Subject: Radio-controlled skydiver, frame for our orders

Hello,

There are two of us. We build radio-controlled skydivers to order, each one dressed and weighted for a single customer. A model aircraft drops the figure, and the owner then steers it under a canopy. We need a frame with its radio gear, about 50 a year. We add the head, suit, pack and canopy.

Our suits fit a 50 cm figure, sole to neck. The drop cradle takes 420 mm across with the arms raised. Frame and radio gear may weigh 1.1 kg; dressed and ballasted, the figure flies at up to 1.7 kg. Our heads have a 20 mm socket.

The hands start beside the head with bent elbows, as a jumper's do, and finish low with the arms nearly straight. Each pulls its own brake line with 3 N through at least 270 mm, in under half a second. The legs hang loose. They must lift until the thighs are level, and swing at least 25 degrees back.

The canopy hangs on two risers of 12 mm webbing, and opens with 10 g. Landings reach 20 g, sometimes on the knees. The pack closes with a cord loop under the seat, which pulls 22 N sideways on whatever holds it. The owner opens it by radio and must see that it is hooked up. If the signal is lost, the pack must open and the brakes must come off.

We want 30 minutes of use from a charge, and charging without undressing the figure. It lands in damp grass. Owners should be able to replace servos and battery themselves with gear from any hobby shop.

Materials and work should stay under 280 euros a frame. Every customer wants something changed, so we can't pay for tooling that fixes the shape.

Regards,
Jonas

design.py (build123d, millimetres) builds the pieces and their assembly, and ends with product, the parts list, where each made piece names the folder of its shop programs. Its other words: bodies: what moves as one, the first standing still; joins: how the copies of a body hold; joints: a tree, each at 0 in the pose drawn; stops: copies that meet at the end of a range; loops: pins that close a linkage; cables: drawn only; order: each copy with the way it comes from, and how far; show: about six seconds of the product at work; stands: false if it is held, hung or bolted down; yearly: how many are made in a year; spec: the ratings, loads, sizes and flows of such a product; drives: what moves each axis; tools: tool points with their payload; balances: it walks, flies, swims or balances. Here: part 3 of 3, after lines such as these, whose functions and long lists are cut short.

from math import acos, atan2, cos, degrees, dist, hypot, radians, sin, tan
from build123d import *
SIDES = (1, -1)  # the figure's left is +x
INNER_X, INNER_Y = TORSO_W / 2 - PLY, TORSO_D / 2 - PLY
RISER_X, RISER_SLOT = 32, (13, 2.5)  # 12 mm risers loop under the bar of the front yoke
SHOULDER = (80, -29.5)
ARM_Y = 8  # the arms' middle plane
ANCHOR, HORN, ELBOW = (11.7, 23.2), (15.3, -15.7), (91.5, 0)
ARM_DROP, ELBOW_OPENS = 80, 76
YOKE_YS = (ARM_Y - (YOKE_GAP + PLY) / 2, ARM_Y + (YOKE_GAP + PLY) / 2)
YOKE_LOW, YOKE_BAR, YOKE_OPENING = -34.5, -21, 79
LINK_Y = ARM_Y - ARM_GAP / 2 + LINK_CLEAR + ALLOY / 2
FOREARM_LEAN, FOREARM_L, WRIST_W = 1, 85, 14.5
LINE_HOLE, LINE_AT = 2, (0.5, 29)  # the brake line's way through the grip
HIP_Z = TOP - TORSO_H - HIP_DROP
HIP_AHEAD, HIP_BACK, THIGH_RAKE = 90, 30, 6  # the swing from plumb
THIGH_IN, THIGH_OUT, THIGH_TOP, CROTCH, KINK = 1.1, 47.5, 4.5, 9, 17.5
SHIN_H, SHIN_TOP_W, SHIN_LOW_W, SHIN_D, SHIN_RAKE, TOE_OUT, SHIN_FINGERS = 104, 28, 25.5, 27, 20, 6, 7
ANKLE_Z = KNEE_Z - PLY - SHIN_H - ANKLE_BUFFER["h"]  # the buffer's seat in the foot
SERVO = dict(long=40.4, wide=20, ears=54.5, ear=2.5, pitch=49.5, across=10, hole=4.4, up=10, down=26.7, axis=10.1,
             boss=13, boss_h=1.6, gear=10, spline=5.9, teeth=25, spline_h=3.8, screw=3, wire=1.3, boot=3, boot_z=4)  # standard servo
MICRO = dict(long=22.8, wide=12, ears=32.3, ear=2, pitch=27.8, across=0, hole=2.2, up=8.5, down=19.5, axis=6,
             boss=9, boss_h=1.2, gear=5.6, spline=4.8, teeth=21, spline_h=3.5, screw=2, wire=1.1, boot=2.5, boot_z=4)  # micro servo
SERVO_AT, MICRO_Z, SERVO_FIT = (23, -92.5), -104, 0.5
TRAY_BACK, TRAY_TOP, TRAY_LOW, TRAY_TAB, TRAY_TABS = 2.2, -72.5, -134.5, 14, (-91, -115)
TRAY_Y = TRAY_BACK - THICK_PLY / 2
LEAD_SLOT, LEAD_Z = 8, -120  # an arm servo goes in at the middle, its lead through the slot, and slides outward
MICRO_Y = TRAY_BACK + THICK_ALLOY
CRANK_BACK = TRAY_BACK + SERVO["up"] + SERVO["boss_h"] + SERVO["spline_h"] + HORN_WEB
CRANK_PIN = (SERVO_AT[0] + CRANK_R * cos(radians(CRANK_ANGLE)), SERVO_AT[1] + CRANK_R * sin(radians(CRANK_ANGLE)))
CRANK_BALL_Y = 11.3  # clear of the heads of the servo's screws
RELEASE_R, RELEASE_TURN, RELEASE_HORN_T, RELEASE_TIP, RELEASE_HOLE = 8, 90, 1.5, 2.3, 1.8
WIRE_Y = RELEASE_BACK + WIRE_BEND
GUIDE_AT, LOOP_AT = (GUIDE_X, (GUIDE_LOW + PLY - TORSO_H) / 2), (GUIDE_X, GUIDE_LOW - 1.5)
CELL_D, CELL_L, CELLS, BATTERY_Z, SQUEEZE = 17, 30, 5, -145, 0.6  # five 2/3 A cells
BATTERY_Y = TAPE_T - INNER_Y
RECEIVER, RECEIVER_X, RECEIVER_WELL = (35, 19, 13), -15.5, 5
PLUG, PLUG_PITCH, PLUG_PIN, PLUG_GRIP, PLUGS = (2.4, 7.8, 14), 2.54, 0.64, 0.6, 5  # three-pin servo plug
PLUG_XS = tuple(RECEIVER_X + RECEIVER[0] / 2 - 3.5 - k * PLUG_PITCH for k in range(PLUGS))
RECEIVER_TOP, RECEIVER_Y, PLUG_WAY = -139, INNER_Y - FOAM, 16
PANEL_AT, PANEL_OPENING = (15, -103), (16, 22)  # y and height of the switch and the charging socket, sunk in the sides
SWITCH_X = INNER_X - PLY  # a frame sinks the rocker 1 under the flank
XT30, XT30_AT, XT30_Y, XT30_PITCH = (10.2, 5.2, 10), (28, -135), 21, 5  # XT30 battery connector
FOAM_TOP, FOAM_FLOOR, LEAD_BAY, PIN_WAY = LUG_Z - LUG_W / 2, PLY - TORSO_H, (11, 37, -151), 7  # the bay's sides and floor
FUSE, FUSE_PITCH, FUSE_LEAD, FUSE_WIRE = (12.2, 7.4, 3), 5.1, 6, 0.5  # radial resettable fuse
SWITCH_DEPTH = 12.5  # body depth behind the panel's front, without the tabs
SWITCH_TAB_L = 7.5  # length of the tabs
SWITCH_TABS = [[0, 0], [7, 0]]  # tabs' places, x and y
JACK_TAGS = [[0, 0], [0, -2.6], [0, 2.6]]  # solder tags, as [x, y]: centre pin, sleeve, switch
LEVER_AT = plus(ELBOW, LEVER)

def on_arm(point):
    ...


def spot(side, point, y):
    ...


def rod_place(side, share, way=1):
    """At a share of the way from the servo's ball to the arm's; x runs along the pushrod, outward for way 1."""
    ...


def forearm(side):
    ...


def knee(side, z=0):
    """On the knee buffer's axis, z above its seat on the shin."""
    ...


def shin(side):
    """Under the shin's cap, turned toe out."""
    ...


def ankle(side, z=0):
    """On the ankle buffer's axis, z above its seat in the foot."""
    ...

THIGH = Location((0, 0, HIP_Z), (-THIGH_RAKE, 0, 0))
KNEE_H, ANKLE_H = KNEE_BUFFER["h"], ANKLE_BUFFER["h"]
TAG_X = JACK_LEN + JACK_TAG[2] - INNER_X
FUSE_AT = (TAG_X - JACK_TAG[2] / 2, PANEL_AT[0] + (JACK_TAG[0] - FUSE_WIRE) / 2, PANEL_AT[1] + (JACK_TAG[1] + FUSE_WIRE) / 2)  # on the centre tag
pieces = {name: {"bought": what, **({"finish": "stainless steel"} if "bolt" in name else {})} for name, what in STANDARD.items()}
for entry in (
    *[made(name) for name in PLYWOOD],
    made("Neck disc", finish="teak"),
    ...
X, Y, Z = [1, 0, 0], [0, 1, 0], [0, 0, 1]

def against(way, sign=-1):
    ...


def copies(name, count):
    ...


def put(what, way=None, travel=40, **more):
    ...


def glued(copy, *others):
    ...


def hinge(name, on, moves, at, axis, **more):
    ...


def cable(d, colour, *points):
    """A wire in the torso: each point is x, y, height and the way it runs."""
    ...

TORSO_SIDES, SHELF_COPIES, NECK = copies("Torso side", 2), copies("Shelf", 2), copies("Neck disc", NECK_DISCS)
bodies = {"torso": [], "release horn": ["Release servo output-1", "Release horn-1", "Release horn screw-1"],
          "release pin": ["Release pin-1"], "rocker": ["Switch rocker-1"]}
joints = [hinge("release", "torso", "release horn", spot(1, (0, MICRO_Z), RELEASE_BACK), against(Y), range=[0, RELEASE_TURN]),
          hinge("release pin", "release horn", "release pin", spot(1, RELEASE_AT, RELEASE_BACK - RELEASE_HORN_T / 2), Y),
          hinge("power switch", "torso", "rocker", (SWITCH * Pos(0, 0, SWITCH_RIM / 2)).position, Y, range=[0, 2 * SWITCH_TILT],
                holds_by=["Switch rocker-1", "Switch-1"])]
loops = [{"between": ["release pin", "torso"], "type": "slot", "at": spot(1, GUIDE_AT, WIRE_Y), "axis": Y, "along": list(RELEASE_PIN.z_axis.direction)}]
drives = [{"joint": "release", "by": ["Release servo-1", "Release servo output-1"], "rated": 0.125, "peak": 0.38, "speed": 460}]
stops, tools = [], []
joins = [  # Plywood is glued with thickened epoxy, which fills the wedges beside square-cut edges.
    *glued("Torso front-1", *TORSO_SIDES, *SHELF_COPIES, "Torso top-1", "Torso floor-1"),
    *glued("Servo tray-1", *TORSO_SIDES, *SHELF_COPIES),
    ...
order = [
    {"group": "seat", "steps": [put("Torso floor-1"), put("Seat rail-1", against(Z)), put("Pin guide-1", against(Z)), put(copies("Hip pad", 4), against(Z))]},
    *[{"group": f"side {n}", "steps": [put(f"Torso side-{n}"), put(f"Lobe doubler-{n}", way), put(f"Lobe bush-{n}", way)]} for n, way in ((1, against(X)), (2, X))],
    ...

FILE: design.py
for k, side in enumerate(SIDES):
    hand = ("left", "right")[k]
    out, across = against(X, side), against(Y, side)

    def one(name):
        return f"{name}-{k + 1}"

    def two(name):
        return [f"{name}-{2 * k + 1}", f"{name}-{2 * k + 2}"]

    fist, plates, panels, sides = f"{hand.title()} fist-1", two("Arm plate"), two("Shin panel"), two("Shin side")
    bushes, pads = two("Hip bush"), two("Hip pad")
    knee_buffer, ankle_buffer = ([one(f"{joint} {n}") for n in ("stud", "rubber", "socket")] for joint in ("Knee", "Ankle"))
    cheeks, walls = ([one(f"{where} {n}") for where in ("Inner", "Outer")] for n in ("hip cheek", "thigh wall"))
    knee_stack = [one(n) for n in ("Knee plate", "Thigh plug", "Thigh key", "Knee washer", "Knee spring washer", "Knee screw")]
    shin_stack = [one(n) for n in ("Shin cap", "Shin spacer", "Shin key", "Knee nut", "Shin plug")]
    ankle_stack = [one(n) for n in ("Ankle plate", "Ankle nut", "Ankle plug")]
    pushrod = [one(n) for n in ("Inner ball link", "Pushrod", "Outer ball link")]
    bodies.update({
        f"{hand} upper arm": [*plates, *two("Arm spacer"), *two("Spacer bolt"), *two("Spacer nut"),
                              *map(one, ("Shoulder bush", "Elbow pin", "Elbow bolt", "Elbow nut", "Arm ball", "Arm ball washer", "Arm ball bolt", "Arm ball nut"))],
        f"{hand} forearm": [fist, *two("Forearm cheek"), *map(one, ("Forearm core", "Elbow bush", "Lever pin"))],
        f"{hand} elbow link": [one("Elbow link")],
        f"{hand} horn": [*map(one, ("Arm servo output", "Servo horn", "Horn screw", "Horn ball", "Horn ball screw"))],
        f"{hand} pushrod": [*pushrod, *two("Pushrod nut")],
        f"{hand} thigh": [*cheeks, *walls, *bushes, *knee_stack, *map(one, ("Thigh front", "Thigh back", "Hip block", "Knee socket"))],
        f"{hand} shin": [*panels, *sides, *shin_stack, *ankle_stack, *map(one, ("Knee rubber", "Knee stud", "Ankle stud"))],
        f"{hand} foot": [*map(one, ("Ankle rubber", "Ankle socket", "Foot screw", "Foot"))]})
    joints += [
        hinge(f"{hand} shoulder", "torso", f"{hand} upper arm", spot(side, SHOULDER, ARM_Y), across, range=[0, ARM_DROP]),
        # Just past its range the forearm meets the lower spacer, well before the link's dead centre.
        hinge(f"{hand} elbow", f"{hand} upper arm", f"{hand} forearm", spot(side, on_arm(ELBOW), ARM_Y), across, range=[0, ELBOW_OPENS]),
        hinge(f"{hand} link anchor", "torso", f"{hand} elbow link", spot(side, on_arm(ANCHOR), LINK_Y), across),
        hinge(f"{hand} servo", "torso", f"{hand} horn", spot(side, SERVO_AT, CRANK_BACK), against(across)),
        # A ball link that works in one plane
        hinge(f"{hand} rod end", f"{hand} horn", f"{hand} pushrod", spot(side, CRANK_PIN, CRANK_BALL_Y), across),
        hinge(f"{hand} hip", "torso", f"{hand} thigh", (side * (THIGH_IN + THIGH_OUT) / 2, 0, HIP_Z), X,
              range=[THIGH_RAKE - HIP_AHEAD, THIGH_RAKE + HIP_BACK], holds_by="load"),
        # The buffers bend along their whole length and spring back. In a hard landing they fold, and the figure comes down on its knees
        {**hinge(f"{hand} knee", f"{hand} thigh", f"{hand} shin", knee(side, KNEE_H / 2).position, Z, range=[-10, 10], flexes=one("Knee rubber")), "type": "ball"},
        {**hinge(f"{hand} ankle", f"{hand} shin", f"{hand} foot", ankle(side, ANKLE_H / 2).position, Z, range=[-10, 10], flexes=one("Ankle rubber")), "type": "ball"}]
    loops += [{"between": [f"{hand} elbow link", f"{hand} forearm"], "at": spot(side, on_arm(LEVER_AT), LINK_Y), "axis": Y},
              {"between": [f"{hand} pushrod", f"{hand} upper arm"], "type": "ball", "at": spot(side, on_arm(HORN), ARM_Y), "axis": Y}]
    stops += [{"joint": f"{hand} shoulder", "at": 0, "between": [plates[1], one("Rear stop ring")]},
              {"joint": f"{hand} hip", "at": THIGH_RAKE + HIP_BACK, "between": [one("Hip block"), pads[0]]},
              {"joint": f"{hand} hip", "at": THIGH_RAKE - HIP_AHEAD, "between": [one("Thigh front"), pads[1]]}]
    # On 6 V the servo stalls at 2.6 N m, gives a third of that steadily, and takes 0.16 s for 60 degrees. It turns 86 degrees for the arm's 80.
    # The crank's ratio falls from 2.2 to 0.5 along the stroke; the ratings are for 1.06, at mid stroke, where the load is greatest
    drives += [{"joint": f"{hand} shoulder", "by": [one("Arm servo"), one("Arm servo output")], "rated": 0.92, "peak": 2.75, "speed": 350}]
    tools += [{"on": fist, "at": list((forearm(side) * Pos(0, LINE_AT[0], FOREARM_L + LINE_AT[1])).position), "payload_kg": 0.3}]
    joins += [
        *glued(TORSO_SIDES[k], one("Lobe doubler"), one("Lobe bush"), f"Cover lug-{k + 3}"), *glued(one("Lobe bush"), one("Lobe doubler")),
        *glued(pads[0], "Seat rail-1"), *glued(pads[1], "Torso floor-1"),
        *glued(one("Forearm core"), *two("Forearm cheek"), fist, one("Elbow bush"), one("Lever pin")),
        *[join for panel in ("Thigh front", "Thigh back") for join in glued(one(panel), cheeks[0], *walls, one("Hip block"), one("Knee plate"))],
        *glued(cheeks[1], one("Hip block"), one("Thigh front")), *glued(one("Knee plate"), one("Thigh plug"), *walls), *glued(one("Thigh key"), one("Thigh plug"), *walls),
        *[[bush, cheek, "press"] for bush, cheek in zip(bushes, cheeks)], [bushes[1], one("Hip block"), "press"],  # their flanges are shut in on the axle
        *[join for wall in sides for join in glued(wall, *panels, one("Shin cap"), one("Shin key"), one("Ankle plate"))],
        *glued(one("Shin spacer"), one("Shin cap"), one("Shin key")), *glued(one("Shin plug"), one("Shin key"), one("Knee nut")),
        *glued(one("Ankle plug"), one("Ankle plate"), one("Ankle nut"))]

    ahead, rod_way = against(THIGH.y_axis.direction), rod_place(side, 0).x_axis.direction
    raked = shin(side) * Rot(SHIN_RAKE, 0, 0)
    shin_out, shin_back = raked.x_axis.direction, raked.y_axis.direction
    order += [
        {"group": f"{hand} shin top", "steps": [put(knee_buffer), *[put(c, against(Z)) for c in shin_stack]]},
        {"group": f"{hand} shin end", "steps": [put(ankle_buffer), *[put(c, Z) for c in ankle_stack]]},
        {"group": f"{hand} inner hip", "steps": [put(cheeks[0]), put(bushes[0], against(out))]},
        {"group": f"{hand} outer hip", "steps": [put(cheeks[1]), put(one("Hip block"), against(out)), put(bushes[1], out)]},
        # Boot and thigh turn freely on the buffers' tapped plates; each is aimed on a jig, and then its screw is tightened.
        # Later a ball-end key reaches the knee's screw through the thigh's open top.
        {"group": f"{hand} leg", "steps": [
            put(sides[0]), put(panels[0], against(shin_back)), put(panels[1], shin_back),
            put(f"@{hand} shin end", against(shin_out)), put(f"@{hand} shin top", against(shin_out)), put(sides[1], against(shin_out)),
            put(one("Foot"), against(Z)), put(one("Foot screw"), against(Z)), *[put(c, Z) for c in knee_stack],
            put(walls[0], against(out)), put(walls[1], out), put(one("Thigh back"), against(ahead)),
            put(f"@{hand} inner hip", ahead), put(f"@{hand} outer hip", ahead, 50), put(one("Thigh front"), ahead)]},
        {"group": f"{hand} forearm", "steps": [
            put(one("Forearm core")), put(two("Forearm cheek")[0], against(Y)), put(two("Forearm cheek")[1], Y), put(one("Elbow bush"), against(Y)),
            put(fist, forearm(side).z_axis.direction)]},
        {"group": f"{hand} arm", "steps": [
            put(plates[1]), *[put(c, against(Y)) for c in (one("Shoulder bush"), two("Arm spacer"), one("Elbow pin"), f"@{hand} forearm")],
            *[put(c, against(Y)) for c in (one("Elbow link"), one("Lever pin"), plates[0])],
            put([one("Elbow bolt"), *two("Spacer bolt")], against(Y)), put([one("Elbow nut"), *two("Spacer nut")], Y)]},
        put(f"@{hand} arm", out, 60), put([one("Front stop ring"), one("Rear stop ring")], Z, 30),
        put(two("Shoulder pin"), against(Y)), put(two("Shoulder bolt"), against(Y)), put(two("Shoulder washer"), Y), put(two("Shoulder nut"), Y),
        {"group": f"{hand} pushrod", "steps": [
            put(pushrod[1]), put(two("Pushrod nut")[0], against(rod_way), 20), put(two("Pushrod nut")[1], rod_way, 20),
            put([pushrod[0], one("Horn ball")], against(rod_way), 20), put([pushrod[2], one("Arm ball")], rod_way, 20)]},
        put(f"@{hand} pushrod", path=[[-side * 48, 0, 0], [0, 50, 0]]),
        put(one("Arm ball washer"), against(Y)), put(one("Arm ball bolt"), against(Y)), put(one("Arm ball nut"), Y)]

order += [
    put(copies("Servo horn", 2), Y), put([*copies("Horn screw", 2), *copies("Horn ball screw", 2)], Y),
    put("@left leg", against(Z), 60), put("@right leg", against(Z), 60), put("Hip axle-1", X, 130), put(copies("Axle clip", 2), against(Z), 30),
    {"group": "battery", "steps": [put("Battery-1"), put("Battery tape-1", in_place="wound")]}, put("@battery", Y, 70),
    {"group": "radio", "steps": [put("Receiver pad-1"), put(["Rear pad-1", "Plug pad-1"], Y), put("Receiver-1", Y), *[put(p, Z) for p in copies("Servo plug", PLUGS)]]},
    {"group": "connector", "steps": [put("Battery plug-1"), put("Battery socket-1", Z)]}, put("@radio", Y), put("@connector", Y),
    put("Release horn-1", Y), put("Release horn screw-1", Y),
    put("Release pin-1", in_place="threaded"),  # hooked through the horn and dropped in its guide just before the horn goes on its spline
    put("Back cover-1", Y), put(copies("Cover screw", 4), Y)]

# One rail, 6 V from the NiMH battery with its own fuse; 2.2 A at work, 7.8 A with all servos stalled. The joints are soldered and sleeved.
#   0.5 mm2 wire: battery - XT30 plug and socket - rocker switch (in the plus wire).
#   0.34 mm2 wire: a pair of its own from the switch and the XT30's minus cup to each of the receiver's two supply plugs; one wire a crimp, 3.9 A each.
#   The charging socket, centre plus, lies across the battery ahead of the switch, behind a resettable fuse of 0.9 A.
#   Channel 1: release servo, 1.4 A; channel 2: left arm servo, 3.2 A; channel 3: right arm servo, 3.2 A. The arms' end points are set short of a stall.
#   Each servo has its own driver board and potentiometer, and a flat lead of plus, minus and signal. The failsafe raises the arms and draws the pin.
DOWN, LEFT, RIGHT = against(Z), X, against(X)
MAIN_WIRE, BRANCH_WIRE = 1.6, 1.3
PLUG_TOP, LEAD_Y = RECEIVER_TOP - RECEIVER_WELL + PLUG[2], TRAY_BACK + SERVO["boot_z"] - SERVO["down"]
PLUS_X, MINUS_X = XT30_AT[0] + XT30_PITCH / 2, XT30_AT[0] - XT30_PITCH / 2
XT_TOP, XT_LOW, TAB_X = XT30_AT[1] + XT30[2] + 2, XT30_AT[1] - 8, SWITCH_X - SWITCH_DEPTH - SWITCH_TAB_L + 1.5
PLUS_Y, MINUS_Y = RECEIVER_Y, RECEIVER_Y + PLUG_PITCH  # here the wires cross the torso, well ahead of the release pin


def servo_lead(wire, channel, *points):
    """Minus, plus and signal side by side. Each point is x, y, height, the way the lead runs and the way its width lies."""
    x = PLUG_XS[channel]
    points += ((x, TRAY_Y, LEAD_Z, Y, Z), (x, RECEIVER_Y - 8, LEAD_Z, Y, Z))
    return [cable(wire, colour, *[(*(Vector(p[:3]) + Vector(p[4]).normalized() * k * wire), p[3]) for p in points], (x, RECEIVER_Y + k * PLUG_PITCH, PLUG_TOP, DOWN))
            for k, colour in ((1, "brown"), (0, "red"), (-1, "orange"))]


def arm_servo_lead(side, channel, *more):
    out, boot = against(X, side), SERVO_AT[1] + SERVO["axis"] + SERVO["boot"]
    return servo_lead(SERVO["wire"], channel, (side * SERVO_AT[0], LEAD_Y, boot - 1, Z, out), (side * SERVO_AT[0], LEAD_Y, boot + 0.5, Z, out),
                      (side * 16.5, -19, boot + 6, against(out), [0, 1, 1]), (side * 10, -18, boot, DOWN, Y), (side * 9.5, -18, -108, DOWN, Y),
                      *more, (PLUG_XS[channel], -10, LEAD_Z, Y, Z))


def supply_pair(plug, z):
    """From the switch and the XT30 to one of the receiver's supply plugs, crossing at the height z."""
    def run(y):
        return (16, y, z, RIGHT), (PLUG_XS[plug] + 5, y, z, RIGHT), (PLUG_XS[plug], y, PLUG_TOP, DOWN)
    return [cable(BRANCH_WIRE, "red", (TAB_X, PANEL_AT[0], PANEL_AT[1] - SWITCH_TABS[1][0], RIGHT), *run(PLUS_Y)),
            cable(BRANCH_WIRE, "black", (MINUS_X, XT30_Y, XT_TOP, Z), (MINUS_X - 2.5, XT30_Y, z + 5, RIGHT), *run(MINUS_Y))]


cables = [
    *arm_servo_lead(1, 2, (1, -18.5, LEAD_Z + 2, RIGHT, [0, 1, 1])), *arm_servo_lead(-1, 3),
    *servo_lead(MICRO["wire"], 1, *[(0, MICRO_Y + MICRO["boot_z"] - MICRO["down"], MICRO_Z - MICRO["axis"] - MICRO["boot"] + k, DOWN, X) for k in (1, -1)]),
    # The battery's lead lies in a loop in the foam's bay.
    *[cable(MAIN_WIRE, colour, (x + 3, BATTERY_Y + CELL_L, BATTERY_Z + 3, Y), (x + 3, 10, FOAM_TOP, Z), (x, 10.5, FOAM_TOP + 5, RIGHT), (x - 1, 12, BATTERY_Z + 3, DOWN),
            (x, 16.5, XT_LOW - 5, Y), (x, XT30_Y, XT_LOW, Z)) for colour, x in (("red", PLUS_X), ("black", MINUS_X))],
    cable(MAIN_WIRE, "red", (PLUS_X, XT30_Y, XT_TOP, Z), (PLUS_X + 2, 22.5, -108, Z), (26, 22.5, -99.5, RIGHT), (21, 20, -102, DOWN), (TAB_X, *PANEL_AT, LEFT)),
    *supply_pair(0, -121), *supply_pair(-1, -117.5),
    cable(BRANCH_WIRE, "red", (FUSE_AT[0] + FUSE_LEAD / 2 + 1, FUSE_AT[1], FUSE_AT[2] - FUSE_PITCH, DOWN), (-29, PLUS_Y, -114.5, LEFT), (16, PLUS_Y, -114.5, LEFT),
          (TAB_X, *PANEL_AT, LEFT)),
    cable(BRANCH_WIRE, "black", (TAG_X - 1, PANEL_AT[0], PANEL_AT[1] + JACK_TAGS[1][1], Y), (-32, 20, -110, DOWN), (-24, MINUS_Y, -114.5, LEFT), (16, MINUS_Y, -114.5, LEFT),
          (MINUS_X, XT30_Y, XT_TOP, DOWN)),
    cable(1, "grey", (PLUG_XS[-1], RECEIVER_Y + 7, RECEIVER_TOP, Z), (-15, 23, -124, Z), (-36, 23, -108, Z),
          (-47, 22, -90, Z), (1 - INNER_X, 22, -76, Z))]  # aerial, taped to the side

product = {
    "name": "Radio-controlled plywood skydiver, 50 cm",
    "yearly": 50,
    "pieces": pieces, "bodies": bodies, "joins": joins, "joints": joints, "loops": loops, "stops": stops,
    "drives": drives, "tools": tools, "cables": cables, "order": order,
    "stands": False, "balances": True,  # it hangs from its risers and flies
    "spec": {"grams": 870, "volts": 6,
             "loads": [  # at 1.7 kg flying mass: the canopy's opening at 10 g, a landing at 20 g, and the pack's closing loop
                 *[{"on": "Front yoke-1", "newtons": 85, "way": Z, "at": spot(side, (RISER_X, YOKE_BAR), YOKE_YS[0])} for side in SIDES],
                 {"on": "Foot-1", "newtons": 165, "way": Z, "at": list(ankle(1, -ANKLE_Z).position)},
                 {"joint": "left hip", "newton_metres": 10},  # that landing, come down on the knee with the leg at its stop
                 {"on": "Release pin-1", "newtons": 22, "way": Y, "at": spot(1, LOOP_AT, WIRE_Y)}]},
    "show": [
        {"move": {"release": RELEASE_TURN, "left hip": 25, "right hip": 25}, "seconds": 0.7},
        {"move": {"left hip": 0, "right hip": 0}, "seconds": 0.6},
        {"move": {"left shoulder": 65}, "seconds": 1},
        {"move": {"left shoulder": 0, "right shoulder": 65}, "seconds": 1.2},
        {"move": {"right shoulder": 0}, "seconds": 0.8},
        {"move": {"left shoulder": ARM_DROP, "right shoulder": ARM_DROP, "left hip": -55, "right hip": -55}, "seconds": 1.2},
        {"move": {"left shoulder": 0, "right shoulder": 0, "left hip": 0, "right hip": 0, "release": 0}, "seconds": 1}]}
